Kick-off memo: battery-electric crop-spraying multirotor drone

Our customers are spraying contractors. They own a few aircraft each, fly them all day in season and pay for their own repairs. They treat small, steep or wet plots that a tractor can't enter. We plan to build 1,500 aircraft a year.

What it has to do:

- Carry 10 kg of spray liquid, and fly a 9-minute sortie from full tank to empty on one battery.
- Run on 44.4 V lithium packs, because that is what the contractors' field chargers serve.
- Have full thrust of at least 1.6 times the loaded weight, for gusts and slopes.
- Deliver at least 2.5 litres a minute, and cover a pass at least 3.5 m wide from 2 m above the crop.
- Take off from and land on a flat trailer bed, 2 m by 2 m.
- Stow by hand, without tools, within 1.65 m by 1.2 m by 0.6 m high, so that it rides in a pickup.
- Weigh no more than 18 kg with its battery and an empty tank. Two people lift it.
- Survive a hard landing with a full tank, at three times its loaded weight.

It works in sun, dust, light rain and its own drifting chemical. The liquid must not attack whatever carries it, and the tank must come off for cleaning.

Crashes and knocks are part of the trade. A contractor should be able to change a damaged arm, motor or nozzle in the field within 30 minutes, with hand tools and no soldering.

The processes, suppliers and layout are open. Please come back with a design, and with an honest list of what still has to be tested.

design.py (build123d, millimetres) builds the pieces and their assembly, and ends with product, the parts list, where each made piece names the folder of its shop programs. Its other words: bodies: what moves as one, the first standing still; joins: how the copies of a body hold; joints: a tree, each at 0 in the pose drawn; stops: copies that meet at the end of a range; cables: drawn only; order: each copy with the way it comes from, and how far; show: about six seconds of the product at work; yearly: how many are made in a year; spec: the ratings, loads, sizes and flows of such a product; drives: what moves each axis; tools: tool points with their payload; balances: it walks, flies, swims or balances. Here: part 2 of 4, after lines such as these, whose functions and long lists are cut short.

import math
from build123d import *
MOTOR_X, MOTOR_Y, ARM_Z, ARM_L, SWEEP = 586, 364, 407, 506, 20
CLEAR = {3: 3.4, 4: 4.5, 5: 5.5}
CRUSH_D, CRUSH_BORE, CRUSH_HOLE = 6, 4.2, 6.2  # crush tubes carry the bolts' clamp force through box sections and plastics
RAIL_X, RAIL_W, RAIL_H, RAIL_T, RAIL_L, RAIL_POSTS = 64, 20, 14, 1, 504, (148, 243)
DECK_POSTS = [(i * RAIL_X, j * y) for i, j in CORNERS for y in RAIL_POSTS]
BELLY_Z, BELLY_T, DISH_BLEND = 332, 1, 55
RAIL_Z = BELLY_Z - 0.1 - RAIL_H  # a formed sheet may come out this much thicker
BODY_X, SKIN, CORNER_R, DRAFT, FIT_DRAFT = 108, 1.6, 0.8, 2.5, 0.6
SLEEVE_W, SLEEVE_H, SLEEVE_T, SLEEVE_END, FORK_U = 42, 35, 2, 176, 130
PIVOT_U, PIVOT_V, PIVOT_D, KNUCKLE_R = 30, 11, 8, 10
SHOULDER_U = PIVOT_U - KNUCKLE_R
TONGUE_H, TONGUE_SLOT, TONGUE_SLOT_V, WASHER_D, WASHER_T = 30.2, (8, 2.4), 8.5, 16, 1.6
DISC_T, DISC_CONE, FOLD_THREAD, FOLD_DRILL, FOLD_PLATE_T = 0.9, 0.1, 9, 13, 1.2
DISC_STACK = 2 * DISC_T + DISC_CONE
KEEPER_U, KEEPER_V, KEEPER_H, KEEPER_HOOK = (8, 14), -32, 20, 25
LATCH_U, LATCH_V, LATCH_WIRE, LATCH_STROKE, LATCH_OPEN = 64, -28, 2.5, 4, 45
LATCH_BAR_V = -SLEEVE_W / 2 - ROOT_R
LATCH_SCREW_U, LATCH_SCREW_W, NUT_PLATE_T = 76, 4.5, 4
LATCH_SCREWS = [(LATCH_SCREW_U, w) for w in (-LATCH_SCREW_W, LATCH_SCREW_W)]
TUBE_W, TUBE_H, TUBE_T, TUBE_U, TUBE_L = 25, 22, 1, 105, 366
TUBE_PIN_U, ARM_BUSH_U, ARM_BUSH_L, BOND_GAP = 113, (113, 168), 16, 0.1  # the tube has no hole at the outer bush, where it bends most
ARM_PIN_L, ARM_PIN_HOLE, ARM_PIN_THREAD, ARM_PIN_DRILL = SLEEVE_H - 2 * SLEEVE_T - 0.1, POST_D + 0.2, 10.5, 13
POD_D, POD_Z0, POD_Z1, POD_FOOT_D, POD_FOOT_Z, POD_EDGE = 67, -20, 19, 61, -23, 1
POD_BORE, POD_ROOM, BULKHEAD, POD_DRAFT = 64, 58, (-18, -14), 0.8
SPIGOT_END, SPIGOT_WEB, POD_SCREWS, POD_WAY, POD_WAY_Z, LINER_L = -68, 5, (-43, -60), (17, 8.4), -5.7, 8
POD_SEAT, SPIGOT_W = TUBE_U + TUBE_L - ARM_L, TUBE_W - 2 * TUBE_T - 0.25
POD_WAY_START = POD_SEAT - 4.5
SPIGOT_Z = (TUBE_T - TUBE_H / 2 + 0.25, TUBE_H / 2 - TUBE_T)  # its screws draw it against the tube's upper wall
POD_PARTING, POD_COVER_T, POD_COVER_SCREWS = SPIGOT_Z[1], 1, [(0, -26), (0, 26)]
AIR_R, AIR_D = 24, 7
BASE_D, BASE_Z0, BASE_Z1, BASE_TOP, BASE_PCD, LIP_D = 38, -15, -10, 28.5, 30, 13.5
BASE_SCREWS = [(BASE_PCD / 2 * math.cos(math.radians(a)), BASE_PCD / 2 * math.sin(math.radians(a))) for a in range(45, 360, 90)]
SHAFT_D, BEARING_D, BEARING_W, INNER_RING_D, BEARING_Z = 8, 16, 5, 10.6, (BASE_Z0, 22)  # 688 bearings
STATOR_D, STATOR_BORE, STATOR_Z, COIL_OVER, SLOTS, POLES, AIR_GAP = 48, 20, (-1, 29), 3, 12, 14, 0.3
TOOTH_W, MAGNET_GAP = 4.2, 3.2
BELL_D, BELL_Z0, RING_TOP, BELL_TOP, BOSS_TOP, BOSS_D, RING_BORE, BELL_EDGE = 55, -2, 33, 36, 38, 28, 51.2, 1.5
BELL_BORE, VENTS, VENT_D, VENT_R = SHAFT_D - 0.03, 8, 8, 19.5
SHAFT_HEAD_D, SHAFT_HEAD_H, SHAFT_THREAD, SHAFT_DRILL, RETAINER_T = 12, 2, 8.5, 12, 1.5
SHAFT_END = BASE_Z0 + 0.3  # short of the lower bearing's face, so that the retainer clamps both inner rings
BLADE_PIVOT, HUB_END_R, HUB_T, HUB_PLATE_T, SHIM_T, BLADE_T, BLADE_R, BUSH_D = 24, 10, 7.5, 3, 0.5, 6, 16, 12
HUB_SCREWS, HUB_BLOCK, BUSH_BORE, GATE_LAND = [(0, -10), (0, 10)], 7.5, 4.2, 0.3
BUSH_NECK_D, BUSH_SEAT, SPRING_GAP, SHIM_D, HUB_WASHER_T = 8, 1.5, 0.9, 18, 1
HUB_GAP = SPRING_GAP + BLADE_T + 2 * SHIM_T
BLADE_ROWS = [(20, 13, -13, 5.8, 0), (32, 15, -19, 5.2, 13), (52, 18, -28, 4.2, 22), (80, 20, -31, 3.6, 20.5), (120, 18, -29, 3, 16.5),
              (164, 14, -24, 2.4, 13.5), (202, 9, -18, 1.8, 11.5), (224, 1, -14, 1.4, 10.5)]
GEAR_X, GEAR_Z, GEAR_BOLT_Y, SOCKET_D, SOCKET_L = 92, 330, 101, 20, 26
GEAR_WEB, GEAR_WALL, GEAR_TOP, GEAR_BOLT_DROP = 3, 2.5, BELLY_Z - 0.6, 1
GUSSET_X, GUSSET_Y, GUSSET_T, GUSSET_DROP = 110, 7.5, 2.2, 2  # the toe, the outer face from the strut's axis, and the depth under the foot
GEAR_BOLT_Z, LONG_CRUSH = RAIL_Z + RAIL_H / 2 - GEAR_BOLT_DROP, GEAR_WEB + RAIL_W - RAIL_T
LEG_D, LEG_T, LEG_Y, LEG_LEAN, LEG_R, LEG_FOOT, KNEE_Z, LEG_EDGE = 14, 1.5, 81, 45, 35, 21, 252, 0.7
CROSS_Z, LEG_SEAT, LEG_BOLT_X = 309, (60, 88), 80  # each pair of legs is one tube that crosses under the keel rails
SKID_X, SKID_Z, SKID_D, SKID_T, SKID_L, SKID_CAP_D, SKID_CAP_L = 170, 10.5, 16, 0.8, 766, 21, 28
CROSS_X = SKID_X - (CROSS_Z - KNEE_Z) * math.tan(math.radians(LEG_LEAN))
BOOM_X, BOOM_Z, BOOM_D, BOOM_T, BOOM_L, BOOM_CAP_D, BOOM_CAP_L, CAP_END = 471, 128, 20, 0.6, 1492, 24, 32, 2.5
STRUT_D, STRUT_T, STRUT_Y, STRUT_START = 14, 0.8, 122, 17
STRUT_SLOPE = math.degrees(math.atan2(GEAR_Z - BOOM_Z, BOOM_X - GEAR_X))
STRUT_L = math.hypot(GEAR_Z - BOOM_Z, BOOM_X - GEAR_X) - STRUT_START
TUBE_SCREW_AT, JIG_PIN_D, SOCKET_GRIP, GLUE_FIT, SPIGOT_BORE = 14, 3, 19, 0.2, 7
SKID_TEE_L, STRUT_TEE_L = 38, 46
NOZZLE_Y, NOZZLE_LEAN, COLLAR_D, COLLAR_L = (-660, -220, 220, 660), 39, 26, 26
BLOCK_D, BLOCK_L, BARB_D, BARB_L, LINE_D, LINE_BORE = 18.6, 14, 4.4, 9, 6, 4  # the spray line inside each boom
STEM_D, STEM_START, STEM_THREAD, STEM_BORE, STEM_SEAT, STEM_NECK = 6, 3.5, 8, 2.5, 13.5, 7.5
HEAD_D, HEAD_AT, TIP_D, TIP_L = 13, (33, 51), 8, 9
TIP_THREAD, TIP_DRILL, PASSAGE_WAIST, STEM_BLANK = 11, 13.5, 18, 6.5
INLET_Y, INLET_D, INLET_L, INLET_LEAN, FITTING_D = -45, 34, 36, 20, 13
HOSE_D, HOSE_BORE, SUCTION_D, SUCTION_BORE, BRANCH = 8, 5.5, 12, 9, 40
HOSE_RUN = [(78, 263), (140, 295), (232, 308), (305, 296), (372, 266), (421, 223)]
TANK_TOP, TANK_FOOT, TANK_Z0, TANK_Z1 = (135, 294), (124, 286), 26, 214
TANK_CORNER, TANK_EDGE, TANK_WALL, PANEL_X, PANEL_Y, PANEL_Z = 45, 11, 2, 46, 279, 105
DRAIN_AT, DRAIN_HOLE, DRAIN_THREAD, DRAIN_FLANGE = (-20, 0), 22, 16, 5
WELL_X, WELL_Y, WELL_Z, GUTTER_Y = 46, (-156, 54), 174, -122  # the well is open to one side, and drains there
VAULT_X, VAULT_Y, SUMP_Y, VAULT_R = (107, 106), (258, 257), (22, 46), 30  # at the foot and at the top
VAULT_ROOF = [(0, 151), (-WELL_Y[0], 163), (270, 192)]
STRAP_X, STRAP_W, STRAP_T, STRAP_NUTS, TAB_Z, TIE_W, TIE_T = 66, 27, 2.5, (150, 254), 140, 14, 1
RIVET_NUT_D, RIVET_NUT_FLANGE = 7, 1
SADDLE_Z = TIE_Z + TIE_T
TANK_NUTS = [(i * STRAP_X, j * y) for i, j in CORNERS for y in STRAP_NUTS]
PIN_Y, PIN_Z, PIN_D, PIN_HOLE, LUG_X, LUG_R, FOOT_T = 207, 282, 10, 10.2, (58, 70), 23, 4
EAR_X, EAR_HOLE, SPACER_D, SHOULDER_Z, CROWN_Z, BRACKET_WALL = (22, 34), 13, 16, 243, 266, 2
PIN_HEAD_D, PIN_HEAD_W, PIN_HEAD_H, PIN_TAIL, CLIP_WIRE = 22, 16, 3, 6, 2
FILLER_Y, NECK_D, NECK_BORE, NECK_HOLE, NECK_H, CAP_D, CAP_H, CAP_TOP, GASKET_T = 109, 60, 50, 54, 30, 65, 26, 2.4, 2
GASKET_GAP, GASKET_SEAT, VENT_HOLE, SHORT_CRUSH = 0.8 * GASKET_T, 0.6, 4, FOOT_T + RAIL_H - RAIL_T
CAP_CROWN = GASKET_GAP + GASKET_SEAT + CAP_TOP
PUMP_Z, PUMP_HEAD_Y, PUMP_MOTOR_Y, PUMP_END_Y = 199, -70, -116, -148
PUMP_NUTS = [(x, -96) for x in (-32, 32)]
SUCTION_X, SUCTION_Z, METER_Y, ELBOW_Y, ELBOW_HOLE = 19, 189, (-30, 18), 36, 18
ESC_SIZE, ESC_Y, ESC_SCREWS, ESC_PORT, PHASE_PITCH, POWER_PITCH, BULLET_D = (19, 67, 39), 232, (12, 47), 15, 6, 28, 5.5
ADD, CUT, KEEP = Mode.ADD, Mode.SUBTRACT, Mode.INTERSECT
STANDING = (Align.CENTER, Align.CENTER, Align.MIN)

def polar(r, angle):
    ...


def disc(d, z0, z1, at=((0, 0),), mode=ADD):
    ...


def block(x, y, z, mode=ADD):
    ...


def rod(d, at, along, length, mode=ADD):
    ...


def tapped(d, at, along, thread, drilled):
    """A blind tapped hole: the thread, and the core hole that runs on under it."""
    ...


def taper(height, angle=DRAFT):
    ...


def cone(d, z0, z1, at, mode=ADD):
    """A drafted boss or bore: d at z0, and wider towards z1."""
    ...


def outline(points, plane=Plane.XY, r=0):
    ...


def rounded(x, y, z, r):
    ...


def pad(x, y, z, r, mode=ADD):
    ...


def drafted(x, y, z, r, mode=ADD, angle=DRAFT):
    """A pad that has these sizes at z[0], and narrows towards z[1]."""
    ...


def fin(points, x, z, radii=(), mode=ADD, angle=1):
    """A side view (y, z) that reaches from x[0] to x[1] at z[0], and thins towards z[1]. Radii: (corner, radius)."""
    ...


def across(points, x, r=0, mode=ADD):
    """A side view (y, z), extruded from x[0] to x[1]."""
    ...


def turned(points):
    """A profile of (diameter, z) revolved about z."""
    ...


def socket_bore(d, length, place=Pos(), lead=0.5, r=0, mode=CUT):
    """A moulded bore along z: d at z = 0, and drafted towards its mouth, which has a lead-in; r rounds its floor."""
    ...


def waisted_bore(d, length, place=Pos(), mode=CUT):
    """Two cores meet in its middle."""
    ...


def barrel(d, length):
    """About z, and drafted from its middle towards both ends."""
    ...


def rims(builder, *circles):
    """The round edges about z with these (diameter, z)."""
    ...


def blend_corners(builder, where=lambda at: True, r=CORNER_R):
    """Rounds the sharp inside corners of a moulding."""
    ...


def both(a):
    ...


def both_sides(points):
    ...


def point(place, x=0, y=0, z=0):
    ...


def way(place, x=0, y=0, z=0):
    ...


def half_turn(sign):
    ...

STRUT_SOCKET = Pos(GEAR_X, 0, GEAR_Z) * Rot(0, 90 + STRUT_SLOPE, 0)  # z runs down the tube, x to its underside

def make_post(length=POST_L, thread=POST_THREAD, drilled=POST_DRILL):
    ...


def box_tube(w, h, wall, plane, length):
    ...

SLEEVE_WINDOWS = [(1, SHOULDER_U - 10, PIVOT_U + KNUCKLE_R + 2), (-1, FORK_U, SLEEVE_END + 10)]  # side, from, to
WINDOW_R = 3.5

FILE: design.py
def make_arm_sleeve():
    inside = SLEEVE_H / 2 - SLEEVE_T
    with BuildPart() as sleeve:
        box_tube(SLEEVE_W, SLEEVE_H, SLEEVE_T, Plane.YZ.offset(SHOULDER_U), SLEEVE_END - SHOULDER_U)
        with BuildSketch():  # the knuckle
            with Locations((PIVOT_U, PIVOT_V)):
                Rectangle(2 * KNUCKLE_R, 2 * KNUCKLE_R, align=(Align.MAX, Align.MIN))
                Circle(KNUCKLE_R, mode=CUT)
        extrude(amount=SLEEVE_H, both=True, mode=CUT)
        for side, u0, u1 in SLEEVE_WINDOWS:
            window = outline([(u0, -inside), (u1, -inside), (u1, inside), (u0, inside)], Plane.XZ, WINDOW_R)
            extrude(window, SLEEVE_W, dir=(0, side, 0), mode=CUT)
        disc(PIVOT_D, -SLEEVE_H, SLEEVE_H, [(PIVOT_U, PIVOT_V)], CUT)
        disc(CLEAR[4], -SLEEVE_H, SLEEVE_H, [(TUBE_PIN_U, 0)], CUT)
        for u, w in LATCH_SCREWS:
            rod(CLEAR[3], (u, 0, w), (0, -1, 0), SLEEVE_W, CUT)
    return sleeve.part


def make_arm_bush():
    """Bonded between sleeve and arm tube at each end of their lap, and open on the inner side like the sleeve."""
    w, h = SLEEVE_W / 2 - SLEEVE_T - BOND_GAP, SLEEVE_H / 2 - SLEEVE_T - BOND_GAP
    v, z, wall = TUBE_W / 2 + BOND_GAP, TUBE_H / 2 + BOND_GAP, 2
    half = [(-TUBE_W / 2, z), (v, z), (v, -z), (-TUBE_W / 2, -z), (-TUBE_W / 2, -h), (w, -h), (w, h), (-TUBE_W / 2, h)]
    with BuildPart() as bush:
        extrude(outline(half, Plane.YZ), ARM_BUSH_L / 2, both=True, taper=FIT_DRAFT)
        for i in (-1, 1):  # the thick side is cored from both ends
            pocket = outline([(v + wall, -z - 1), (w - wall, -z - 1), (w - wall, z + 1), (v + wall, z + 1)], Plane.YZ.offset(i * ARM_BUSH_L / 2), 0.9)
            extrude(pocket, ARM_BUSH_L / 2 - wall / 2, dir=(-i, 0, 0), taper=1, mode=CUT)
        disc(ARM_PIN_HOLE + 0.2, -h, h, mode=CUT)
    return bush.part


def make_arm_pin():
    """Passes through arm tube and inner bush, and is screwed to the sleeve at both ends."""
    return make_post(ARM_PIN_L, ARM_PIN_THREAD, ARM_PIN_DRILL)


def make_nut_plate():
    with BuildPart() as plate:  # inside the sleeve, behind the latch
        pad(both(6), both(2 * LATCH_SCREW_W), (0, NUT_PLATE_T), 3)
        disc(3, 0, NUT_PLATE_T, [(0, w) for _, w in LATCH_SCREWS], CUT)
    return plate.part


def make_arm_tube():
    with BuildPart() as tube:
        box_tube(TUBE_W, TUBE_H, TUBE_T, Plane.YZ.offset(TUBE_U), TUBE_L)
        disc(ARM_PIN_HOLE, -TUBE_H, TUBE_H, [(TUBE_PIN_U, 0)], CUT)
        disc(CLEAR[4], 0, TUBE_H, [(ARM_L + u, 0) for u in POD_SCREWS], CUT)
    return tube.part


FOLD_PIN_L = SLEEVE_H + DISC_STACK - 0.4  # it ends short of its washer, so that the screw sets the friction


def make_fold_pin():
    """The head bears on z = 0."""
    body, head = PIVOT_D - 0.04, PIVOT_D + 5
    with BuildPart() as pin:
        turned([(0, 2), (head, 2), (head, 0), (body, 0), (body, -FOLD_PIN_L), (0, -FOLD_PIN_L)])
        chamfer(rims(pin, (head, 2), (body, -FOLD_PIN_L)), 0.4)
        tapped(5, (0, 0, -FOLD_PIN_L), (0, 0, 1), FOLD_THREAD, FOLD_DRILL)
    return pin.part


def make_disc_spring():
    """DIN 2093 A16, as fitted; its rim bears on z = 0."""
    bore = PIVOT_D + 0.2
    with BuildPart() as spring:
        turned([(WASHER_D, 0), (WASHER_D, DISC_T), (bore, DISC_T + DISC_CONE), (bore, DISC_CONE)])
    return spring.part


CATCH_U, CATCH_T, CATCH_W, CATCH_PRESS, LATCH_HUB_D = 32, 0.4, 6, 8, 7
CATCH_V = -SLEEVE_W / 2 - 1.5
CATCH_ROOT = CATCH_V - 0.6


def make_latch_base():
    face = -SLEEVE_W / 2
    with BuildPart() as base:
        block((CATCH_U - 4, 81), (CATCH_V, face), both(9))
        for s in (-1, 1):
            pad((LATCH_U - LATCH_STROKE - 6, LATCH_U + 6), (LATCH_V - 4, face), sorted((s * 7.5, s * 9)), 1.4)
        with BuildSketch():
            with Locations((LATCH_U - LATCH_STROKE / 2, LATCH_V)):
                SlotCenterToCenter(LATCH_STROKE, LATCH_WIRE + 0.1)
        extrude(amount=9, both=True, mode=CUT)
        for u, w in LATCH_SCREWS:
            rod(CLEAR[3], (u, face, w), (0, -1, 0), 1.5, CUT)
        block((CATCH_U - 3, CATCH_U), (CATCH_V, CATCH_ROOT - CATCH_T), both(CATCH_W / 2))
    return base.part


def make_latch_catch():
    """The safety catch: a leaf that stands against the lever's hub until its tab is pressed."""
    tip = LATCH_U - LATCH_HUB_D / 2 - 0.1
    with BuildPart() as catch:
        extrude(outline([(CATCH_U, CATCH_ROOT), (tip, LATCH_V + 0.6), (tip, LATCH_V + 0.6 - CATCH_T), (CATCH_U, CATCH_ROOT - CATCH_T)]), CATCH_W / 2, both=True)
        block((tip - 7, tip - 7 + CATCH_T), (LATCH_V + 1.4, LATCH_V - 7), both(CATCH_W / 2))
    return catch.part


def make_latch_lever():
    """Two nuts behind the trunnion set the loop's pull to about 300 N."""
    bar, leg = KEEPER_U[0] - LATCH_WIRE / 2, 13
    with BuildPart() as lever:  # lever, trunnion and wire loop as one
        with BuildLine() as loop:
            FilletPolyline((LATCH_U, LATCH_V, leg), (bar, LATCH_BAR_V, leg), (bar, LATCH_BAR_V, -leg), (LATCH_U, LATCH_V, -leg), radius=2.5)
        with BuildSketch(Plane(loop.line @ 0, z_dir=loop.line % 0)):
            Circle(LATCH_WIRE / 2)
        sweep(path=loop.line)
        disc(LATCH_WIRE, -leg, leg, [(LATCH_U, LATCH_V)])
        for w in both(leg):
            disc(5, w - 3, w + 3, [(LATCH_U, LATCH_V)])
            with BuildSketch(Plane((LATCH_U + 2, LATCH_V, w), z_dir=(1, 0, 0))):
                RegularPolygon(2.5, 6, major_radius=False)
            extrude(amount=2.5)
        disc(LATCH_HUB_D, -7.3, 7.3, [(LATCH_U, LATCH_V)])
        extrude(outline([(LATCH_U, LATCH_V - 3), (40, LATCH_V - 6), (22, LATCH_V - 4), (22, LATCH_V - 2.5), (40, LATCH_V - 4.5), (LATCH_U, LATCH_V - 1.5)]), 7.3, both=True)
        block((LATCH_U - 14, LATCH_U - LATCH_HUB_D / 2), (LATCH_V - 8, LATCH_V), both(CATCH_W / 2 + 0.5), CUT)
    return lever.part


# ======== Motor
def pod_neck():
    w = SPIGOT_W / 2
    with BuildSketch(Plane.XY.offset(POD_PARTING)) as neck:
        Circle(POD_D / 2)
        Polygon((POD_SEAT - 1, -w), (0, -w), (0, w), (POD_SEAT - 1, w), align=None)
        fillet([v for v in neck.vertices() if POD_SEAT < v.X < 0 and abs(abs(v.Y) - w) < 0.01], 4.2)
        split(bisect_by=Plane.YZ.offset(POD_SEAT))
    return neck.sketch


def pod_room():
    with BuildSketch(Plane.XY.offset(POD_FOOT_Z)) as room:
        Circle(POD_ROOM / 2)
        with Locations(*POD_COVER_SCREWS):
            Circle(3.5, mode=CUT)
        fillet([v for v in room.vertices() if abs(v.Y) > 1 and math.hypot(v.X, v.Y) > POD_ROOM / 2 - 0.01], 1.5)
    return room.sketch


def pod_windows():
    with BuildSketch(Plane.XY.offset(BULKHEAD[0])) as windows:  # for cooling air
        Circle(LIP_D / 2)
        for start in (-45, 135):
            with BuildLine(mode=Mode.PRIVATE):
                arc = CenterArc((0, 0), AIR_R, start, 90)
            SlotArc(arc, 9)
    return windows.sketch


def pod_channel():
    """The spigot is open below, for the phase leads."""
    return rounded((SPIGOT_END - 10, POD_SEAT), both(POD_WAY[0] / 2 + 0.4), SPIGOT_Z[0], 2)


def pod_way(inset=0):
    with BuildSketch(Plane.YZ.offset(POD_WAY_START)) as slot:
        with Locations((0, POD_WAY_Z)):
            SlotOverall(POD_WAY[0] - 2 * inset, POD_WAY[1] - 2 * inset)
    return slot.sketch


def pod_casting():
    """The die is parted at the top of the spigot."""
    top, bottom = (POD_D - 2 * taper(abs(z - POD_PARTING), POD_DRAFT) for z in (POD_Z1, POD_Z0))
    w, floor = SPIGOT_W / 2, POD_BORE - 2 * taper(POD_Z1 - BULKHEAD[1], POD_DRAFT)
    spigot = [(POD_SEAT + 1, -w), (SPIGOT_END + 1, -w), (SPIGOT_END, 1 - w), (SPIGOT_END, w - 1), (SPIGOT_END + 1, w), (POD_SEAT + 1, w)]
    with BuildPart() as bore:
        turned([(0, BULKHEAD[1]), (floor, BULKHEAD[1]), (POD_BORE, POD_Z1), (0, POD_Z1)])
        fillet(rims(bore, (floor, BULKHEAD[1])), 1)
    with BuildPart() as pod:
        turned([(0, POD_FOOT_Z), (POD_FOOT_D, POD_FOOT_Z), (POD_FOOT_D + 0.2, POD_Z0), (bottom, POD_Z0), (POD_D, POD_PARTING), (top, POD_Z1), (0, POD_Z1)])
        chamfer(rims(pod, (bottom, POD_Z0)), POD_EDGE)
        fillet(rims(pod, (top, POD_Z1), (POD_FOOT_D + 0.2, POD_Z0)), 0.7)
        for s in (-1, 1):
            extrude(pod_neck(), TUBE_H / 2 - s * POD_PARTING, dir=(0, 0, s), taper=POD_DRAFT)
        extrude(outline(spigot, Plane.XY.offset(POD_PARTING)), POD_PARTING - SPIGOT_Z[0], dir=(0, 0, -1), taper=POD_DRAFT)
        add(bore.part, mode=CUT)
        disc(BASE_D - 0.9, BASE_Z0 + 0.5, BULKHEAD[1], mode=CUT)
        extrude(pod_room(), BULKHEAD[0] - POD_FOOT_Z, dir=(0, 0, 1), taper=3, mode=CUT)
        extrude(pod_windows(), BULKHEAD[1] - BULKHEAD[0], dir=(0, 0, 1), taper=3, mode=CUT)
        extrude(pod_channel(), SPIGOT_Z[1] - SPIGOT_WEB - SPIGOT_Z[0], dir=(0, 0, 1), taper=2, mode=CUT)
    return pod.part


def make_motor_pod():
    with BuildPart() as pod:
        add(pod_casting())
        disc(BASE_D + 0.1, BASE_Z0, BULKHEAD[1], mode=CUT)
        disc(CLEAR[4], *BULKHEAD, BASE_SCREWS, CUT)
        extrude(pod_way(), LINER_L + 2, dir=(1, 0, 0), mode=CUT)
        disc(4, 0, SPIGOT_Z[1], [(u, 0) for u in POD_SCREWS], CUT)
        disc(3, POD_FOOT_Z, BULKHEAD[1], POD_COVER_SCREWS, CUT)
    return pod.part


def make_cable_liner():
    with BuildPart() as liner:
        extrude(pod_way(0.15), LINER_L, dir=(1, 0, 0))
        extrude(pod_way(0.7), LINER_L, dir=(1, 0, 0), mode=CUT)
    return liner.part


def make_pod_cover():
    with BuildPart() as cover:
        disc(POD_FOOT_D, 0, POD_COVER_T)
        disc(CLEAR[3], 0, POD_COVER_T, POD_COVER_SCREWS, CUT)
        disc(AIR_D, 0, POD_COVER_T, [polar(AIR_R, a + b) for a in (0, 180) for b in range(-48, 49, 24)], CUT)  # air holes and drains
    return cover.part


def make_motor_base():
    seat, lip = STATOR_BORE - 0.04, BEARING_Z[1] + BEARING_W
    with BuildPart() as base:
        turned([(BEARING_D, BASE_Z0), (BASE_D, BASE_Z0), (BASE_D, BASE_Z1), (22, BASE_Z1), (22, STATOR_Z[0]), (seat, STATOR_Z[0]), (seat, BASE_TOP), (LIP_D, BASE_TOP), (LIP_D, lip), (BEARING_D, lip)])
        chamfer(rims(base, (BEARING_D, BASE_Z0), (BASE_D, BASE_Z0), (BASE_D, BASE_Z1), (seat, BASE_TOP)), 0.4)
        disc(4, BASE_Z0, BASE_Z1, BASE_SCREWS, CUT)
    return base.part


def ring(outside, bore, height, edge=0):
    with BuildPart() as part:
        disc(outside, 0, height)
        disc(bore, 0, height, mode=CUT)
        if edge:
            chamfer(rims(part, (outside, 0), (outside, height)), edge)
    return part.part


def make_bearing_spacer():
    return ring(BEARING_D - 0.1, LIP_D, BEARING_Z[1] - BEARING_Z[0] - BEARING_W, 0.3)


def make_shaft_spacer():
    return ring(INNER_RING_D - 0.1, SHAFT_D + 0.1, BEARING_Z[1] - BEARING_Z[0] - BEARING_W, 0.2)


def make_shaft_retainer():
    return ring(INNER_RING_D - 0.1, 4.2, RETAINER_T)


def make_motor_bell():
    """With its magnet ring and shaft it is balanced to 5 g mm, by putty in its hollow."""
    bore, spigot, nose = BELL_BORE, RING_BORE - 0.06, BEARING_Z[1] + BEARING_W
    with BuildPart() as bell:
        turned([(bore, nose), (INNER_RING_D - 0.1, nose), (INNER_RING_D - 0.1, BASE_TOP + 1), (15, BASE_TOP + 1), (15, RING_TOP), (STATOR_D, RING_TOP),
                (STATOR_D, RING_TOP - 3), (spigot, RING_TOP - 3), (spigot, RING_TOP), (BELL_D, RING_TOP), (BELL_D, BELL_TOP), (BOSS_D, BELL_TOP), (BOSS_D, BOSS_TOP), (bore, BOSS_TOP)])
        chamfer(rims(bell, (BELL_D, BELL_TOP)), BELL_EDGE)
        chamfer(rims(bell, (spigot, RING_TOP - 3), (bore, BOSS_TOP)), 0.4)
        disc(VENT_D, RING_TOP, BELL_TOP, [polar(VENT_R, 360 * n / VENTS) for n in range(VENTS)], CUT)
        disc(3, RING_TOP, BOSS_TOP, HUB_SCREWS, CUT)
    return bell.part


def make_motor_shaft():
    top = BOSS_TOP + SHAFT_HEAD_H
    with BuildPart() as shaft:
        turned([(0, SHAFT_END), (SHAFT_D, SHAFT_END), (SHAFT_D, BOSS_TOP), (SHAFT_HEAD_D, BOSS_TOP), (SHAFT_HEAD_D, top), (0, top)])
        chamfer(rims(shaft, (SHAFT_D, SHAFT_END), (SHAFT_HEAD_D, top)), 0.4)
        tapped(4, (0, 0, SHAFT_END), (0, 0, 1), SHAFT_THREAD, SHAFT_DRILL)
    return shaft.part


def make_stator():
    with BuildPart() as stator:
        with BuildSketch(Plane.XY.offset(STATOR_Z[0])):
            Circle(STATOR_D / 2)
            Circle(STATOR_D / 2 - 1.5, mode=CUT)
            with PolarLocations(STATOR_D / 2, SLOTS, 180 / SLOTS):
                Rectangle(4, 2, mode=CUT)
            with PolarLocations(17.5, SLOTS):
                Rectangle(11, TOOTH_W)
            Circle(13)
            Circle(STATOR_BORE / 2, mode=CUT)
        extrude(amount=STATOR_Z[1] - STATOR_Z[0])
    return stator.part


def make_winding():
    z0, z1 = STATOR_Z[0] - COIL_OVER, STATOR_Z[1] + COIL_OVER
    with BuildPart() as coil:
        loft([outline(both_sides([(w, z0), (w, z1)]), Plane.YZ.offset(r), 2.5) for r, w in ((13.5, 3.2), (21.5, 5.2))], ruled=True)
        block((13, 22), both(TOOTH_W / 2), STATOR_Z, CUT)
    with BuildPart() as winding:  # twelve coils and their links
        with PolarLocations(0, SLOTS):
            add(coil.part)
        turned([(30, z0 + 0.5), (34, z0 + 0.5), (34, z0 + 2), (30, z0 + 2)])
    return winding.part


def make_magnet_ring():
    with BuildPart() as magnets:
        turned([(STATOR_D + 2 * AIR_GAP, STATOR_Z[0]), (RING_BORE + 1, STATOR_Z[0]), (RING_BORE + 1, STATOR_Z[1]), (STATOR_D + 2 * AIR_GAP, STATOR_Z[1])])
        with PolarLocations(RING_BORE / 2, POLES):
            Box(6, MAGNET_GAP, 2 * RING_TOP, mode=CUT)
        turned([(RING_BORE, BELL_Z0), (BELL_D, BELL_Z0), (BELL_D, RING_TOP), (RING_BORE, RING_TOP)])
    return magnets.part


def make_speed_controller():
    """Its heat plate lies on x = 0, against a handle bearer; leads and phase sockets are in the end at y = 0."""
    thick, length, wide = ESC_SIZE
    with BuildPart() as esc:
        across([(0, -wide / 2), (length, -wide / 2), (length, wide / 2), (0, wide / 2)], (-thick, 0), 3)
        for z in range(-15, 16, 5):  # cooling ribs
            block((-thick, 4 - thick), (14, length), (z - 1.5, z + 1.5), CUT)
        for y in ESC_SCREWS:
            tapped(3, (0, y, 0), (-1, 0, 0), 6, 7)
        for n in (-1, 0, 1):
            rod(4, (-ESC_PORT, 0, n * PHASE_PITCH), (0, 1, 0), 8, CUT)
    return esc.part


def make_phase_plug():
    with BuildPart() as plug:
        turned([(0, -7), (4, -7), (4, 0), (BULLET_D, 0), (BULLET_D, 10), (0, 10)])
    return plug.part


# ======== Propeller
def hub_outline(z):
    with BuildSketch(Plane.XY.offset(z)) as plan:
        with BuildLine():
            lean = math.degrees(math.acos((BOSS_D / 2 - HUB_END_R) / BLADE_PIVOT))
            for s in (0, 180):
                end = CenterArc(polar(BLADE_PIVOT, s), HUB_END_R, s - lean, 2 * lean)
                side = CenterArc((0, 0), BOSS_D / 2, s + lean, 180 - 2 * lean)
                Line(end @ 1, side @ 0)
                Line(end @ 0, polar(BOSS_D / 2, s - lean))
        make_face()
    return plan.sketch


BLADE_PIVOTS = [(x, 0) for x in both(BLADE_PIVOT)]


def make_propeller_hub():
    with BuildPart() as hub:
        extrude(hub_outline(0), HUB_T + HUB_GAP, dir=(0, 0, 1))
        for i in (-1, 1):
            block((i * HUB_BLOCK, i * 40), both(BOSS_D), (HUB_T, HUB_T + HUB_GAP), CUT)
        disc(SHAFT_HEAD_D + 0.1, 0, HUB_T + HUB_GAP, mode=CUT)
        chamfer(rims(hub, (SHAFT_HEAD_D + 0.1, 0)), 0.4)
        disc(CLEAR[3], 0, HUB_T + HUB_GAP, HUB_SCREWS, CUT)
        disc(4, 0, HUB_T, BLADE_PIVOTS, CUT)
        disc(BUSH_D, HUB_T - BUSH_SEAT, HUB_T, BLADE_PIVOTS, CUT)
    return hub.part


def make_hub_plate():
    with BuildPart() as plate:
        extrude(hub_outline(0), HUB_PLATE_T, dir=(0, 0, 1))
        disc(CLEAR[3], 0, HUB_PLATE_T, HUB_SCREWS, CUT)
        disc(BUSH_NECK_D + 0.1, 0, HUB_PLATE_T, BLADE_PIVOTS, CUT)
    return plate.part


def make_pivot_bush():
    """Its foot sits in the hub and its neck in the plate, and they carry the blade's 2 kN pull in double shear."""
    body, neck, high = BUSH_D - 0.05, BUSH_NECK_D - 0.05, HUB_GAP + HUB_PLATE_T - 0.2
    with BuildPart() as bush:
        turned([(BUSH_BORE, -BUSH_SEAT), (body, -BUSH_SEAT), (body, HUB_GAP), (neck, HUB_GAP), (neck, high), (BUSH_BORE, high)])
        chamfer(rims(bush, (neck, high)), 0.3)
    return bush.part


def make_pivot_spring():
    """A bowed washer, drawn 0.1 higher than its gap."""
    thick, r = 0.5, SHIM_D / 2
    with BuildPart() as spring:
        with BuildSketch(Plane.XZ):
            with BuildLine():
                under, over = (ThreePointArc((-r, z), (0, z + SPRING_GAP + 0.1 - thick), (r, z)) for z in (0, thick))
                Line(under @ 0, over @ 0)
                Line(under @ 1, over @ 1)
            make_face()
        extrude(amount=r, both=True)
        disc(2 * r - 0.1, -1, 2, mode=KEEP)
        disc(BUSH_D + 0.4, -1, 2, mode=CUT)
    return spring.part


def aerofoil(x, lead, trail, thick, pitch, land=0.8):
    """A section with a round nose, a fuller back and a blunt trailing edge."""
    back = 0.5 if pitch == 0 else 0.72
    points = []
    for n in range(17):
        t = math.pi * n / 8
        s = (1 + math.cos(t)) / 2
        y = lead + (trail - lead) * s
        bulge = 2.6 * math.sqrt(s) * (1 - s) * (thick - 0.6 * land) * (back if n < 8 else back - 1)
        points.append((y, y * math.tan(math.radians(pitch)) + bulge + math.copysign(land / 2, 8 - n) * math.sqrt(s)))
    with BuildSketch(Plane.YZ.offset(x)) as section:
        with BuildLine():
            Spline(*points)
            Line(points[-1], points[0])
        make_face()
    return section.sketch


def make_propeller_blade_ccw():
    """Blades are weighed, and paired within 0.05 g."""
    root, shank = BLADE_ROWS[0][0], BLADE_ROWS[0][1] + 0.5
    with BuildPart() as blade:  # plan and twist
        disc(2 * BLADE_R, *both(BLADE_T / 2))
        extrude(outline([(0, -BLADE_R), (root / 2, -BLADE_R), (root, -shank), (root, shank), (root / 2, BLADE_R), (0, BLADE_R)]), BLADE_T / 2, both=True)
        loft([aerofoil(*row) for row in BLADE_ROWS])
        disc(BUSH_D + 0.15, *both(BLADE_T), mode=CUT)
        block((-BLADE_R, GATE_LAND - BLADE_R), both(BLADE_R), both(BLADE_T), CUT)
    return blade.part


def make_propeller_blade_cw():
    with BuildPart() as blade:
        add(make_propeller_blade_ccw())
        mirror(about=Plane.XZ, mode=Mode.REPLACE)
    return blade.part


# ======== Landing gear and booms
RAIL_FACE, LEG_BOLT_DEPTH = RAIL_X + RAIL_W / 2, (STRUT_SOCKET.inverse() * Pos(LEG_BOLT_X, 0, CROSS_Z)).position.Z

def bracket_back(r=0):
    """The gear bracket is drawn from its mould along the struts. This is the room behind it, where rail and belly lie."""
    back = [point(STRUT_SOCKET, x, 0, -GEAR_WALL)[::2] for x in (0, -100)]
    shelf = back[0][0] + (GEAR_TOP - back[0][1]) * math.tan(math.radians(STRUT_SLOPE))
    steps = [(LEG_SEAT[0], 200), (LEG_SEAT[0], RAIL_Z), (RAIL_FACE, RAIL_Z), (RAIL_FACE, GEAR_TOP), (shelf, GEAR_TOP), back[1], (-50, back[1][1]), (-50, 200)]
    with BuildPart() as room:
        with BuildSketch(Plane.XZ) as view:
            Polygon(*steps, align=None)
            if r:
                fillet(view.vertices().sort_by_distance(steps[2])[0], r)
        extrude(amount=2 * STRUT_Y, both=True)
        for y in both(STRUT_Y):  # the sockets are cored from behind
            socket_bore(STRUT_D + GLUE_FIT, SOCKET_L, Pos(0, y, 0) * STRUT_SOCKET * Pos(0, 0, -GEAR_WALL) * Rot(180, 0, 0), r=CORNER_R, mode=ADD)
    return room.part


def bracket_wedge(y, depth):
    """Reaches from y[0] to y[1] at this depth down the struts, and thins along them."""
    d, reach = taper(40, FIT_DRAFT), 40
    section = outline([(y[0] - d, depth - reach), (y[1] + d, depth - reach), (y[1] - d, depth + reach), (y[0] + d, depth + reach)], Plane.YZ)
    with BuildPart() as wedge:
        extrude(section, 2 * reach, both=True)
    return STRUT_SOCKET * wedge.part


def bracket_wall(points, y, depth, radii=()):
    """A front view (x, z), drafted along the struts. Radii: (corner, radius)."""
    with BuildPart() as wall:
        with BuildSketch(Plane.XZ) as view:
            Polygon(*points, align=None)
            for n, r in radii:
                fillet(view.vertices().sort_by_distance(points[n])[0], r)
        extrude(amount=2 * STRUT_Y, both=True)
        add(bracket_wedge(y, depth), mode=KEEP)
    add(wall.part)


def make_gear_bracket(drilled=True):
    """Bolts to a keel rail, seats both leg tubes, and takes the two struts of one side."""
    r, grip, seat, web = SOCKET_D / 2, SOCKET_GRIP / 2, (LEG_D + 0.3) / 2, RAIL_FACE + GEAR_WEB
    foot, shelf, low, place = RAIL_Z - GEAR_WALL, GEAR_TOP - GEAR_WALL, CROSS_Z - 6, Pos(0, STRUT_Y, 0) * STRUT_SOCKET
    zed = [(LEG_SEAT[0], RAIL_Z), (LEG_SEAT[0], foot), (web, foot), (web, shelf), (LEG_SEAT[1], shelf), (LEG_SEAT[1], GEAR_TOP), (RAIL_FACE, GEAR_TOP), (RAIL_FACE, RAIL_Z)]
    cheek = [(LEG_SEAT[0], GEAR_TOP), (LEG_SEAT[0], low), (LEG_SEAT[1], low), (LEG_SEAT[1], GEAR_TOP)]
    gusset = [(LEG_SEAT[0], GEAR_TOP), (LEG_SEAT[0], foot - GUSSET_DROP), (GUSSET_X, foot - GUSSET_DROP), (LEG_SEAT[1], GEAR_TOP)]
    with BuildPart() as socket:
        with Locations(place * Pos(0, 0, -SOCKET_L)):
            Cone(r + taper(SOCKET_L, FIT_DRAFT), r - taper(SOCKET_L, FIT_DRAFT), 2 * SOCKET_L, align=STANDING)
        add(bracket_wedge((STRUT_Y - grip, STRUT_Y + grip), TUBE_SCREW_AT), mode=KEEP)  # flats for the bolt
    with BuildPart() as bracket:
        block((RAIL_FACE, web), (0, LEG_Y), (RAIL_Z, GEAR_TOP))
        bracket_wall(zed, (LEG_Y - r + 1, STRUT_Y + grip), TUBE_SCREW_AT, ((2, GEAR_WALL), (3, 0.4), (7, CORNER_R)))
        for j in (-1, 1):  # the leg's seat, open below
            bracket_wall(cheek, sorted((LEG_Y + j * seat, LEG_Y + j * r)), LEG_BOLT_DEPTH, ((2, 6),))
        block((LEG_SEAT[0], web), (LEG_Y - seat - 1, LEG_Y + seat + 1), (CROSS_Z + seat - 2, RAIL_Z))
        rod(2 * seat - 0.1, (0, LEG_Y, CROSS_Z), (1, 0, 0), web, CUT)
        blend_corners(bracket, lambda at: LEG_Y + seat + 1 < at.Y < LEG_Y + r + 1 or abs(at.Y - LEG_Y) < seat + 1 and at.Z > CROSS_Z + LEG_D / 2, 0.6)
        for j in (-1, 1):  # two gussets lead the boom's moment from the socket into the web and the foot
            bracket_wall(gusset, sorted(STRUT_Y + j * y for y in (GUSSET_Y - GUSSET_T, GUSSET_Y)), 0)
        blend_corners(bracket, lambda at: 1 < abs(at.Y - STRUT_Y) < GUSSET_Y + 0.5, 0.6)
        add(socket.part)
        socket_bore(STRUT_D + GLUE_FIT, SOCKET_L + CORNER_R, place * Pos(0, 0, -CORNER_R), r=CORNER_R)
        if drilled:
            rod(CLEAR[3], point(place, 0, -r, TUBE_SCREW_AT), (0, 1, 0), 2 * r, CUT)
            rod(CLEAR[4], (LEG_BOLT_X, LEG_Y - r - 1, CROSS_Z), (0, 1, 0), 2 * r + 2, CUT)
            rod(CRUSH_HOLE, (RAIL_FACE, GEAR_BOLT_Y, GEAR_BOLT_Z), (1, 0, 0), GEAR_WEB, CUT)
        mirror(about=Plane.XZ)
        add(bracket_back(CORNER_R), mode=CUT)
    return bracket.part


def make_leg():
    """A left and a right leg in one tube, which takes the landing load that would spread them."""
    with BuildPart() as leg:
        with BuildLine(Plane.XZ) as path:
            FilletPolyline(*both_sides([(SKID_X, LEG_FOOT), (SKID_X, KNEE_Z), (CROSS_X, CROSS_Z)]), radius=LEG_R)
        with BuildSketch(Plane((SKID_X, 0, LEG_FOOT))):
            Circle(LEG_D / 2)
            Circle(LEG_D / 2 - LEG_T, mode=CUT)
        sweep(path=path.line)
        chamfer([end for end in leg.edges().group_by(Axis.Z)[0] if end.length > math.pi * (LEG_D - LEG_T)], LEG_EDGE)
        rod(CLEAR[3], (-SKID_X - LEG_D, 0, LEG_FOOT + TUBE_SCREW_AT), (1, 0, 0), 2 * (SKID_X + LEG_D), CUT)
        for x in both(LEG_BOLT_X):
            rod(CLEAR[4], (x, -LEG_D, CROSS_Z), (0, 1, 0), 2 * LEG_D, CUT)
    return leg.part


def tube(d, wall, z0, z1):
    disc(d, z0, z1)
    disc(d - 2 * wall, z0, z1, mode=CUT)


def make_skid():
    with BuildPart() as skid:
        tube(SKID_D, SKID_T, *both(SKID_L / 2))
    return skid.part


ALONG_Y = Rot(90, 0, 0)


def tee_barrel(d, length):
    with BuildSketch(Plane.XY) as section:
        Polygon((0, -length / 2), (d / 2 - 1, -length / 2), (d / 2, 1 - length / 2), (d / 2, length / 2 - 1), (d / 2 - 1, length / 2), (0, length / 2), align=None)
    revolve(section.sketch, Axis.Y)


def make_skid_tee():
    floor = LEG_FOOT - SKID_Z
    with BuildPart() as tee:
        tee_barrel(SKID_CAP_D, SKID_TEE_L)
        disc(SOCKET_GRIP - 0.5, 0, floor + SOCKET_L)
        rod(8, (-SOCKET_GRIP / 2, 0, floor + TUBE_SCREW_AT), (1, 0, 0), SOCKET_GRIP)
        socket_bore(LEG_D + GLUE_FIT, SOCKET_L, Pos(0, 0, floor), r=CORNER_R)
        waisted_bore(SKID_D + GLUE_FIT, SKID_TEE_L, ALONG_Y)
        rod(CLEAR[3], (-SOCKET_GRIP / 2, 0, floor + TUBE_SCREW_AT), (1, 0, 0), SOCKET_GRIP, CUT)
    return tee.part


def end_cap(d, length, tube_d):
    """The tube's end lies on z = 0, where the floor's round begins."""
    crown = d - 2 * taper(length, FIT_DRAFT)
    with BuildPart() as cap:
        turned([(0, CAP_END), (crown, CAP_END), (d, CAP_END - length), (0, CAP_END - length)])
        fillet(rims(cap, (crown, CAP_END)), 1.5)
        socket_bore(tube_d + GLUE_FIT / 2, length - CAP_END + CORNER_R, Pos(0, 0, CORNER_R) * Rot(180, 0, 0), lead=0.3, r=CORNER_R)
    return cap.part


def make_skid_cap():
    return end_cap(SKID_CAP_D, SKID_CAP_L, SKID_D)


def make_boom_cap():
    return end_cap(BOOM_CAP_D, BOOM_CAP_L, BOOM_D)


def make_strut():
    with BuildPart() as strut:
        tube(STRUT_D, STRUT_T, 0, STRUT_L)
        rod(CLEAR[3], (0, -STRUT_D, TUBE_SCREW_AT), (0, 1, 0), 2 * STRUT_D, CUT)
        rod(CLEAR[3], (0, -STRUT_D, STRUT_L - TUBE_SCREW_AT), (0, 1, 0), 2 * STRUT_D, CUT)
    return strut.part


SPIGOT_FLOOR, SPIGOT_TIP = -COLLAR_D / 2, -STRUT_START - SOCKET_L


def make_strut_tee():
    """Its hollow spigot points to -z, into the strut. A jig pin through its underside places it on the boom while the glue sets."""
    plug = STRUT_D - 2 * STRUT_T - 0.3
    with BuildPart() as tee:
        tee_barrel(COLLAR_D, STRUT_TEE_L)
        disc(STRUT_D, -STRUT_START, 0)
        disc(plug, SPIGOT_TIP, 0)
        chamfer(rims(tee, (plug, SPIGOT_TIP)), 0.8)
        waisted_bore(BOOM_D + GLUE_FIT, STRUT_TEE_L, ALONG_Y)
        socket_bore(SPIGOT_BORE, SPIGOT_FLOOR - SPIGOT_TIP, Pos(0, 0, SPIGOT_FLOOR) * Rot(180, 0, 0), lead=0.2)
        rod(CLEAR[3], (0, -STRUT_D, -STRUT_START - TUBE_SCREW_AT), (0, 1, 0), 2 * STRUT_D, CUT)
        rod(JIG_PIN_D + 0.2, (0, 0, 0), (1, 0, 0), COLLAR_D, CUT)
    return tee.part


def boom_holes(side):
    """(y, direction, diameter) of the holes in the boom at x = side * BOOM_X."""
    def ray(angle):
        x, z = polar(1, angle)
        return side * x, 0, z
    return ([(y, ray(NOZZLE_LEAN - 90), STEM_D + 0.2) for y in NOZZLE_Y] + [(INLET_Y, ray(90 + INLET_LEAN), STEM_D + 0.2)]
            + [(y, ray(-90 - STRUT_SLOPE), JIG_PIN_D) for y in both(STRUT_Y)])


def make_left_boom():
    with BuildPart() as boom:
        rod(BOOM_D, (0, -BOOM_L / 2, 0), (0, 1, 0), BOOM_L)
        rod(BOOM_D - 2 * BOOM_T, (0, -BOOM_L / 2, 0), (0, 1, 0), BOOM_L, CUT)
        for y, along, d in boom_holes(1):
            rod(d, (0, y, 0), along, BOOM_D, CUT)
    return boom.part


def make_right_boom():
    with BuildPart() as boom:
        add(make_left_boom())
        mirror(about=Plane.YZ, mode=Mode.REPLACE)
    return boom.part


def make_line_block(ends=(-1, 1)):
    """Lies in the boom, along z, and feeds the stem that screws into it from +x."""
    root, face, tip = LINE_BORE, BLOCK_L / 2, BLOCK_L / 2 + BARB_L
    with BuildPart() as tee:
        disc(BLOCK_D, *both(face))
        chamfer(tee.edges().filter_by(GeomType.CIRCLE), 0.5)
        for s in ends:
            turned([(d, s * z) for d, z in ((0, face), (root, face), (root, tip - 4), (BARB_D, tip - 4), (BARB_D, tip - 2), (root - 0.4, tip), (0, tip))])
            disc(STEM_BORE, *sorted((0, s * tip)), mode=CUT)
        tapped(STEM_D, (BLOCK_D / 2, 0, 0), (-1, 0, 0), BLOCK_D / 2 - 2, BLOCK_D / 2 + 1)
    return tee.part


def make_end_block():
    return make_line_block(ends=(1,))


LINE_Y = sorted((*NOZZLE_Y, INLET_Y))
LINE_L = [b - a - BLOCK_L for a, b in zip(LINE_Y, LINE_Y[1:])]


def make_nozzle_collar():
    with BuildPart() as collar:
        barrel(COLLAR_D, COLLAR_L)
        rod(10, (0, 0, 0), (1, 0, 0), STEM_SEAT)
        waisted_bore(BOOM_D + GLUE_FIT, COLLAR_L)
        rod(STEM_D + 0.3, (0, 0, 0), (1, 0, 0), STEM_SEAT, CUT)
    return collar.part


def make_inlet_collar():
    hub, web, wall = INLET_L / 2 - 9, 1.2, 1.8
    inner, outer, d = COLLAR_D / 2 - 0.4, INLET_D / 2 - wall, taper(hub, 1)
    with BuildPart() as collar:
        barrel(COLLAR_D - 1, INLET_L)
        barrel(INLET_D, 2 * hub)
        for s in (-1, 1):  # the hub is cored from both sides
            revolve(outline([(inner + d, s * web), (outer - d, s * web), (outer, s * hub), (inner, s * hub)], Plane.XZ), Axis.Z, mode=CUT)
        waisted_bore(BOOM_D + GLUE_FIT, INLET_L)
        rod(FITTING_D + 0.4, (0, 0, 0), (1, 0, 0), INLET_D, CUT)
    return collar.part


def nozzle_passage():
    """(diameter, z) of the moulded bore: it is narrowest where its two cores meet."""
    flared = [(STEM_BORE + 2 * taper(abs(z - PASSAGE_WAIST), FIT_DRAFT), z) for z in (STEM_START, PASSAGE_WAIST, HEAD_AT[0] - 1)]
    return [*flared, (TIP_D - 1.7, HEAD_AT[0] + 1.5), (TIP_D - 1.3, HEAD_AT[1])]


def make_nozzle_body(threaded=True):
    """z is the distance from the boom's axis. The stem is set in thread sealant, and pins collar, boom and block together."""
    stem = STEM_D if threaded else STEM_BLANK
    with BuildPart() as body:
        turned([(stem, STEM_START), (stem, STEM_SEAT), (STEM_NECK, STEM_SEAT), (STEM_NECK, HEAD_AT[0] - 2), (HEAD_D, HEAD_AT[0]), (HEAD_D, HEAD_AT[1]), *reversed(nozzle_passage())])
        chamfer(rims(body, (stem, STEM_START), (HEAD_D, HEAD_AT[1])), 0.5)
        if threaded:
            tapped(TIP_D, (0, 0, HEAD_AT[1]), (0, 0, -1), TIP_THREAD, TIP_DRILL)
    return body.part


def make_nozzle_tip():
    with BuildPart() as tip:  # its check valve, swirl core and seal are inside
        disc(TIP_D, -TIP_L, 0)
        with BuildSketch():
            RegularPolygon(5.5, 6, major_radius=False)
        extrude(amount=2.5)
        disc(3, -TIP_L, 0, mode=CUT)
        disc(1.5, 0, 2.5, mode=CUT)
    return tip.part


FITTING_SEAT, FITTING_TOP = 21, 32  # distances from the boom's axis


def make_hose_fitting():
    with BuildPart() as fitting:
        disc(STEM_D, STEM_START, BOOM_D / 2)
        disc(FITTING_D, BOOM_D / 2, FITTING_TOP)
        with BuildSketch(Plane.XY.offset(INLET_D / 2 + 0.5)):
            RegularPolygon(FITTING_D / 2 + 0.5, 6, major_radius=False)
        extrude(amount=5)
        disc(HOSE_D, FITTING_SEAT, FITTING_TOP, mode=CUT)
        disc(3.5, 0, FITTING_TOP, mode=CUT)
    return fitting.part


def make_feed_hose():
    start, end = Vector(0, 0, PUMP_Z), Vector(BOOM_X, 0, BOOM_Z)
    out, back = (Vector(1, 0, 0).rotate(Axis.Y, -angle) for angle in (BRANCH, 90 + INLET_LEAN))
    with BuildPart() as hose:
        with BuildLine() as path:
            Line(start + out * 12, start + out * 34)
            Spline(start + out * 34, *[(x, 0, z) for x, z in HOSE_RUN], end + back * 42, tangents=(out, -back))
            Line(end + back * 42, end + back * FITTING_SEAT)
        with BuildSketch(Plane(start + out * 12, z_dir=out)):
            Circle(HOSE_D / 2)
            Circle(HOSE_BORE / 2, mode=CUT)
        sweep(path=path.line)
    return hose.part


# ======== Tank, in the aircraft's coordinates
DRAIN = Pos(*DRAIN_AT, TANK_Z0)


def well_outline(z, grow):
    """The pump's well with its gutter, which runs out through the side at +x."""
    corners = [(-WELL_X, WELL_Y[0]), (WELL_X, WELL_Y[0]), (WELL_X, GUTTER_Y), (4 * WELL_X, GUTTER_Y), (4 * WELL_X, WELL_Y[1]), (-WELL_X, WELL_Y[1])]
    with BuildSketch(Plane.XY.offset(z)) as plan:
        Polygon(*corners, align=None)
        fillet(plan.vertices(), 15)
        if grow:
            offset(amount=grow)
    return plan.sketch


def vault(inset):
    """The room under the rear half of the floor, whose roof falls to the sump."""
    with BuildPart() as room:
        loft([rounded(both(x + inset), (near - inset, far + inset), z, VAULT_R + inset) for x, near, far, z in zip(VAULT_X, SUMP_Y, VAULT_Y, (TANK_Z0 - 5, TANK_Z1))], ruled=True)
        with BuildSketch(Plane.YZ):
            with BuildLine():
                roof = ThreePointArc(*[(y, z + inset) for y, z in VAULT_ROOF])
                Polyline(roof @ 0, (0, 0), (VAULT_ROOF[-1][0], 0), roof @ 1)
            make_face()
        extrude(amount=TANK_TOP[0], both=True, mode=KEEP)
        fillet(room.edges(Select.NEW), 8 + inset)
    return room.part


def tank_body(inset):
    """The outside of the tank, or with inset its inside; with a negative one, the outside of its mould."""
    blend = 4.5 - max(inset, 0)

    def hollow(sections, r):
        with BuildPart(mode=Mode.PRIVATE) as tool:
            loft(sections, ruled=True)
            fillet(tool.edges().filter_by(Plane.XY), r + inset)
        return tool.part

    with BuildPart() as body:
        loft([rounded(both(x - inset), both(y - inset), z, TANK_CORNER - inset) for (x, y), z in ((TANK_FOOT, TANK_Z0 + inset), (TANK_TOP, TANK_Z1 - inset))], ruled=True)
        fillet([e for f in body.faces() if abs(f.normal_at().Z) > 0.9 for e in f.edges()], TANK_EDGE - inset)
        for j in (-1, 1):  # a recessed panel in each end
            add(hollow([rounded(both(PANEL_X + d + inset), sorted((j * (PANEL_Y - 2 * d - inset), j * 330)), z, 5 + inset) for d, z in ((3, 0), (0, PANEL_Z + inset))], 4), mode=CUT)
            fillet(body.edges(Select.NEW), blend)
        add(hollow([well_outline(z, d + inset) for d, z in ((0, WELL_Z - inset), (3, TANK_Z1 + 20))], 5), mode=CUT)
        fillet(body.edges(Select.NEW), blend + 1.5)
        for j in (-1, 1):
            add(half_turn(j) * vault(inset), mode=CUT)
            fillet(body.edges(Select.NEW), blend)
    return body.part


TANK_HOLES = [(RIVET_NUT_D, TANK_Z1, TANK_NUTS), (NECK_HOLE, TANK_Z1, [(0, FILLER_Y)]), (RIVET_NUT_D, WELL_Z, PUMP_NUTS), (ELBOW_HOLE, WELL_Z, [(SUCTION_X, ELBOW_Y)])]


def make_tank():
    with BuildPart() as tank:
        add(tank_body(0))
        add(tank_body(TANK_WALL), mode=CUT)
        for d, z, at in TANK_HOLES:
            disc(d, z - TANK_WALL - 1, z, at, CUT)
        rod(DRAIN_HOLE, point(DRAIN), way(DRAIN, z=1), TANK_WALL + 1, CUT)
    return tank.part


def make_drain_boss():
    """z = 0 is the tank's underside; inside it ends flush with the floor."""
    with BuildPart() as boss:
        turned([(DRAIN_THREAD, -DRAIN_FLANGE), (34, -DRAIN_FLANGE), (34, 0), (DRAIN_HOLE - 0.1, 0), (DRAIN_HOLE - 0.1, TANK_WALL), (DRAIN_THREAD, TANK_WALL)])
    return boss.part


def make_drain_plug():
    with BuildPart() as plug:  # its seal lies under the head
        disc(DRAIN_THREAD, 0, DRAIN_FLANGE + TANK_WALL)
        with BuildSketch():
            RegularPolygon(11, 6, major_radius=False)
        extrude(amount=-4)
    return plug.part


NECK_THREAD, CAP_THREAD = (10, NECK_H), (CAP_CROWN - CAP_H, -4)
CAP_CORE, CAP_RELIEF = NECK_D - 3.8, NECK_D + 0.4


def make_filler_neck():
    with BuildPart() as neck:  # spin-welded into the tank
        turned([(NECK_BORE, -TANK_WALL), (NECK_HOLE - 0.2, -TANK_WALL), (NECK_HOLE - 0.2, 0), (CAP_D - 1, 0), (CAP_D - 1, 3), (NECK_D - 4.5, 3), (NECK_D - 4.5, NECK_THREAD[0]),
                (NECK_D, NECK_THREAD[0]), (NECK_D, NECK_H), (NECK_BORE, NECK_H)])
        chamfer(rims(neck, (NECK_D, NECK_H)), 2)
    return neck.part


def make_filler_cap(threaded=True):
    """z = 0 is the neck's rim."""
    top, rim, crown = CAP_CROWN, CAP_THREAD[0], CAP_D - 2 * taper(CAP_H, FIT_DRAFT)
    with BuildPart() as cap:
        turned([(VENT_HOLE, top), (crown, top), (CAP_D, rim), (VENT_HOLE, rim)])
        fillet(rims(cap, (crown, top)), 2.5)
        socket_bore(CAP_CORE, GASKET_GAP - rim, Pos(0, 0, GASKET_GAP) * Rot(180, 0, 0))
        disc(NECK_BORE + 2, GASKET_GAP, GASKET_GAP + GASKET_SEAT, mode=CUT)
        if threaded:
            disc(NECK_D, *CAP_THREAD, mode=CUT)
            disc(CAP_RELIEF, CAP_THREAD[1], GASKET_GAP, mode=CUT)
    return cap.part


def make_cap_gasket():
    return ring(CAP_RELIEF + 0.5, NECK_BORE, GASKET_T)


def make_vent_valve():
    """Lets air in as the tank empties, and no liquid out; z = 0 is the cap's top."""
    with BuildPart() as valve:
        turned([(2, 1), (8, 1), (8, 0), (VENT_HOLE + 0.3, 0), (VENT_HOLE + 0.3, -CAP_TOP), (5.5, -CAP_TOP), (3, -CAP_TOP - 6), (2, -CAP_TOP - 6)])
    return valve.part


def make_tie_rail():
    with BuildPart() as rail:
        pad(both(TIE_W / 2), both(STRAP_NUTS[1] + 10), (0, TIE_T), 5)
        disc(CLEAR[5], 0, TIE_T, [(0, j * y) for j in (-1, 1) for y in STRAP_NUTS], CUT)
    return rail.part


STRAP_TOP, TAB_Y = SADDLE_Z + STRAP_T, TANK_TOP[1] + 0.5


def strap_side(inset, start, low):
    """What lies under a strap's outer face, or with inset under its inner face, seen from the side."""
    y = TAB_Y + STRAP_T - inset
    return [(start, low), (y + taper(STRAP_TOP - low), low), (y + taper(inset), STRAP_TOP - inset), (start, STRAP_TOP - inset)]


def saddle_neck(inset):
    """The outside of the neck, its yoke and its two ears; or with inset their inside."""
    rows = ((77, 165, 240, SADDLE_Z), (77, 165, 240, STRAP_TOP), (76, 166, 236, SHOULDER_Z - inset / 2), (53, 186, 226, CROWN_Z - inset))
    top = PIN_Z + 10 - inset
    with BuildPart() as neck:
        loft([rounded(both(x - inset), (y0 + inset, y1 - inset), z, 5 - inset) for x, y0, y1, z in rows], ruled=True)
        with BuildPart():  # the yoke
            side = [(222, SADDLE_Z), (256 - inset, SADDLE_Z), (255 - inset, 231 - 0.7 * inset), (231, 239 - inset), (222, 239 - inset)]
            fin(side, both(43 - inset), (SADDLE_Z, 239), ((2, 5 - inset),), angle=DRAFT)
            fillet([e for e in edges() if abs(e.center().X) > 30 and e.center().Y > 223 and e.center().Z > SADDLE_Z + 1], 3 - inset)
        for i in (-1, 1):
            side = [(PIN_Y - 18 + inset, CROWN_Z - 4), (PIN_Y + 17 - inset, CROWN_Z - 4), (PIN_Y + 8 - inset, top), (PIN_Y - 8 + inset, top)]
            x = sorted((i * (EAR_X[0] + inset), i * (EAR_X[1] - inset)))
            fin(side, x, (CROWN_Z - 4, top), ((2, 8 - inset), (3, 8 - inset)))
    return neck.part


def make_saddle(drilled=True):
    """The rear one: a hollow neck on two straps, which turn down the tank's end."""
    start = STRAP_NUTS[0] - 10
    with BuildPart() as saddle:
        fin(strap_side(0, start, TAB_Z), (STRAP_X - STRAP_W / 2, STRAP_X + STRAP_W / 2), (STRAP_TOP, TAB_Z), ((2, 9 + STRAP_T),))
        fillet(saddle.edges().filter_by(Axis.Y).group_by(Axis.Z)[0], 4)
        fin(strap_side(STRAP_T, start - 1, TAB_Z - 1), (0, 2 * STRAP_X), (STRAP_TOP, TAB_Z - 1), ((2, 9),), CUT)
        with BuildPart():  # the neck is blended into the strap
            add(saddle_neck(0))
            block(both(2 * STRAP_X), (start, TAB_Y), (SADDLE_Z, STRAP_TOP))
            fillet([e for e in edges() if abs(e.center().Z - STRAP_TOP) < 0.01 and 50 < e.center().X < STRAP_X + STRAP_W / 2], 1.5)
            block((STRAP_X - STRAP_W / 2, STRAP_X + STRAP_W / 2), (start, STRAP_NUTS[1]), (STRAP_TOP, STRAP_TOP + 2), KEEP)
        mirror(about=Plane.YZ)
        add(saddle_neck(0))
        add(saddle_neck(BRACKET_WALL), mode=CUT)
        blend_corners(saddle, lambda at: at.Z > STRAP_TOP + 3)
        if drilled:
            rod(EAR_HOLE, (-LUG_X[0], PIN_Y, PIN_Z), (1, 0, 0), 2 * LUG_X[0], CUT)
        disc(CLEAR[5], SADDLE_Z, STRAP_TOP, [(x, y) for x, y in TANK_NUTS if y > 0], CUT)
    return saddle.part


def hanger_lugs(inset):
    """The outside of the two lugs, or with inset their hollows."""
    foot, r, low = RAIL_Z - FOOT_T, LUG_R - inset, PIN_Z - 20 + inset
    side = [(PIN_Y - r - 19, RAIL_Z), (PIN_Y - r - 18, foot + inset / 2), (PIN_Y - r - 1, foot - 10 + inset / 2), (PIN_Y - r, PIN_Z - 10 + inset / 2), (PIN_Y - 9 + inset / 2, low),
            (PIN_Y + 9 - inset / 2, low), (PIN_Y + r, PIN_Z - 10 + inset / 2), (PIN_Y + r + 1, foot - 8 + inset / 2), (PIN_Y + r + 7 - inset / 2, foot + inset), (PIN_Y + r + 7.5 - inset / 2, RAIL_Z)]
    with BuildPart() as lugs:
        fin(side, (LUG_X[0] + inset - 0.7, LUG_X[1] - inset + 0.7), (RAIL_Z, low), [(n, 6) for n in (2, 3, 4, 5, 6, 7)])
        mirror(about=Plane.YZ)
    return lugs.part


def make_hanger(drilled=True):
    """The rear one: a portal under both keel rails, with two hollow lugs for the tank's pin."""
    foot, half, bridge = RAIL_Z - FOOT_T, RAIL_X - RAIL_W / 2 - 0.3, (PIN_Y + 14, RAIL_L / 2)
    with BuildPart() as hanger:
        for i in (-1, 1):
            drafted((i * RAIL_X - RAIL_W / 2, i * RAIL_X + RAIL_W / 2), (RAIL_POSTS[0] - 9, RAIL_L / 2), (RAIL_Z, foot), 3)
        drafted(both(RAIL_X), bridge, (RAIL_Z, RAIL_Z - BRACKET_WALL), 3)
        drafted(both(half), bridge, (RAIL_Z, BELLY_Z - 0.5), 4)
        drafted(both(half - BRACKET_WALL), (bridge[0] + BRACKET_WALL, bridge[1] - BRACKET_WALL), (BELLY_Z, RAIL_Z), 2, CUT)
        add(hanger_lugs(0))
        corner = PIN_Z + (PIN_HEAD_W / 2 + 0.2) * math.sqrt(2)
        for i in (-1, 1):  # a notched rib keeps the pin's square head from turning
            rib = [(PIN_Y - 7, RAIL_Z), (PIN_Y - 6, corner - 6), (PIN_Y, corner), (PIN_Y + 6, corner - 6), (PIN_Y + 7, RAIL_Z)]
            fin(rib, sorted((i * (LUG_X[1] - 2), i * (LUG_X[1] + 2.5))), (RAIL_Z, corner - 6))
        add(hanger_lugs(BRACKET_WALL), mode=CUT)
        blend_corners(hanger, lambda at: not (half < abs(at.X) < LUG_X[0] and at.Z > foot + 0.5), 0.6)
        cone(8, RAIL_Z, foot, [(0, RAIL_POSTS[1])], CUT)  # drain
        if drilled:
            rod(PIN_HOLE, (-RAIL_X - RAIL_W, PIN_Y, PIN_Z), (1, 0, 0), 2 * (RAIL_X + RAIL_W), CUT)
        cone(CRUSH_HOLE, RAIL_Z, foot, [(x, y) for x, y in DECK_POSTS if y > 0], CUT)
    return hanger.part


SPACER_L = LUG_X[0] - EAR_X[1] - 0.6
PIN_SEAT, CLIP_X = -LUG_X[1] - 0.35, LUG_X[1] + 0.4 + CLIP_WIRE / 2


def make_pin_spacer():
    """Its spigot is bonded through the saddle's ear, so it stays with the tank."""
    spigot, depth = EAR_HOLE - GLUE_FIT, EAR_X[1] - EAR_X[0] - 0.5
    tip = SPACER_D - 2 * taper(SPACER_L, FIT_DRAFT)
    with BuildPart() as spacer:
        turned([(0, -depth), (spigot - 2 * taper(depth, FIT_DRAFT), -depth), (spigot, 0), (SPACER_D, 0), (tip, SPACER_L), (0, SPACER_L)])
        chamfer(rims(spacer, (tip, SPACER_L)), 0.6)
        socket_bore(PIN_HOLE, depth + SPACER_L, Pos(0, 0, -depth))
    return spacer.part
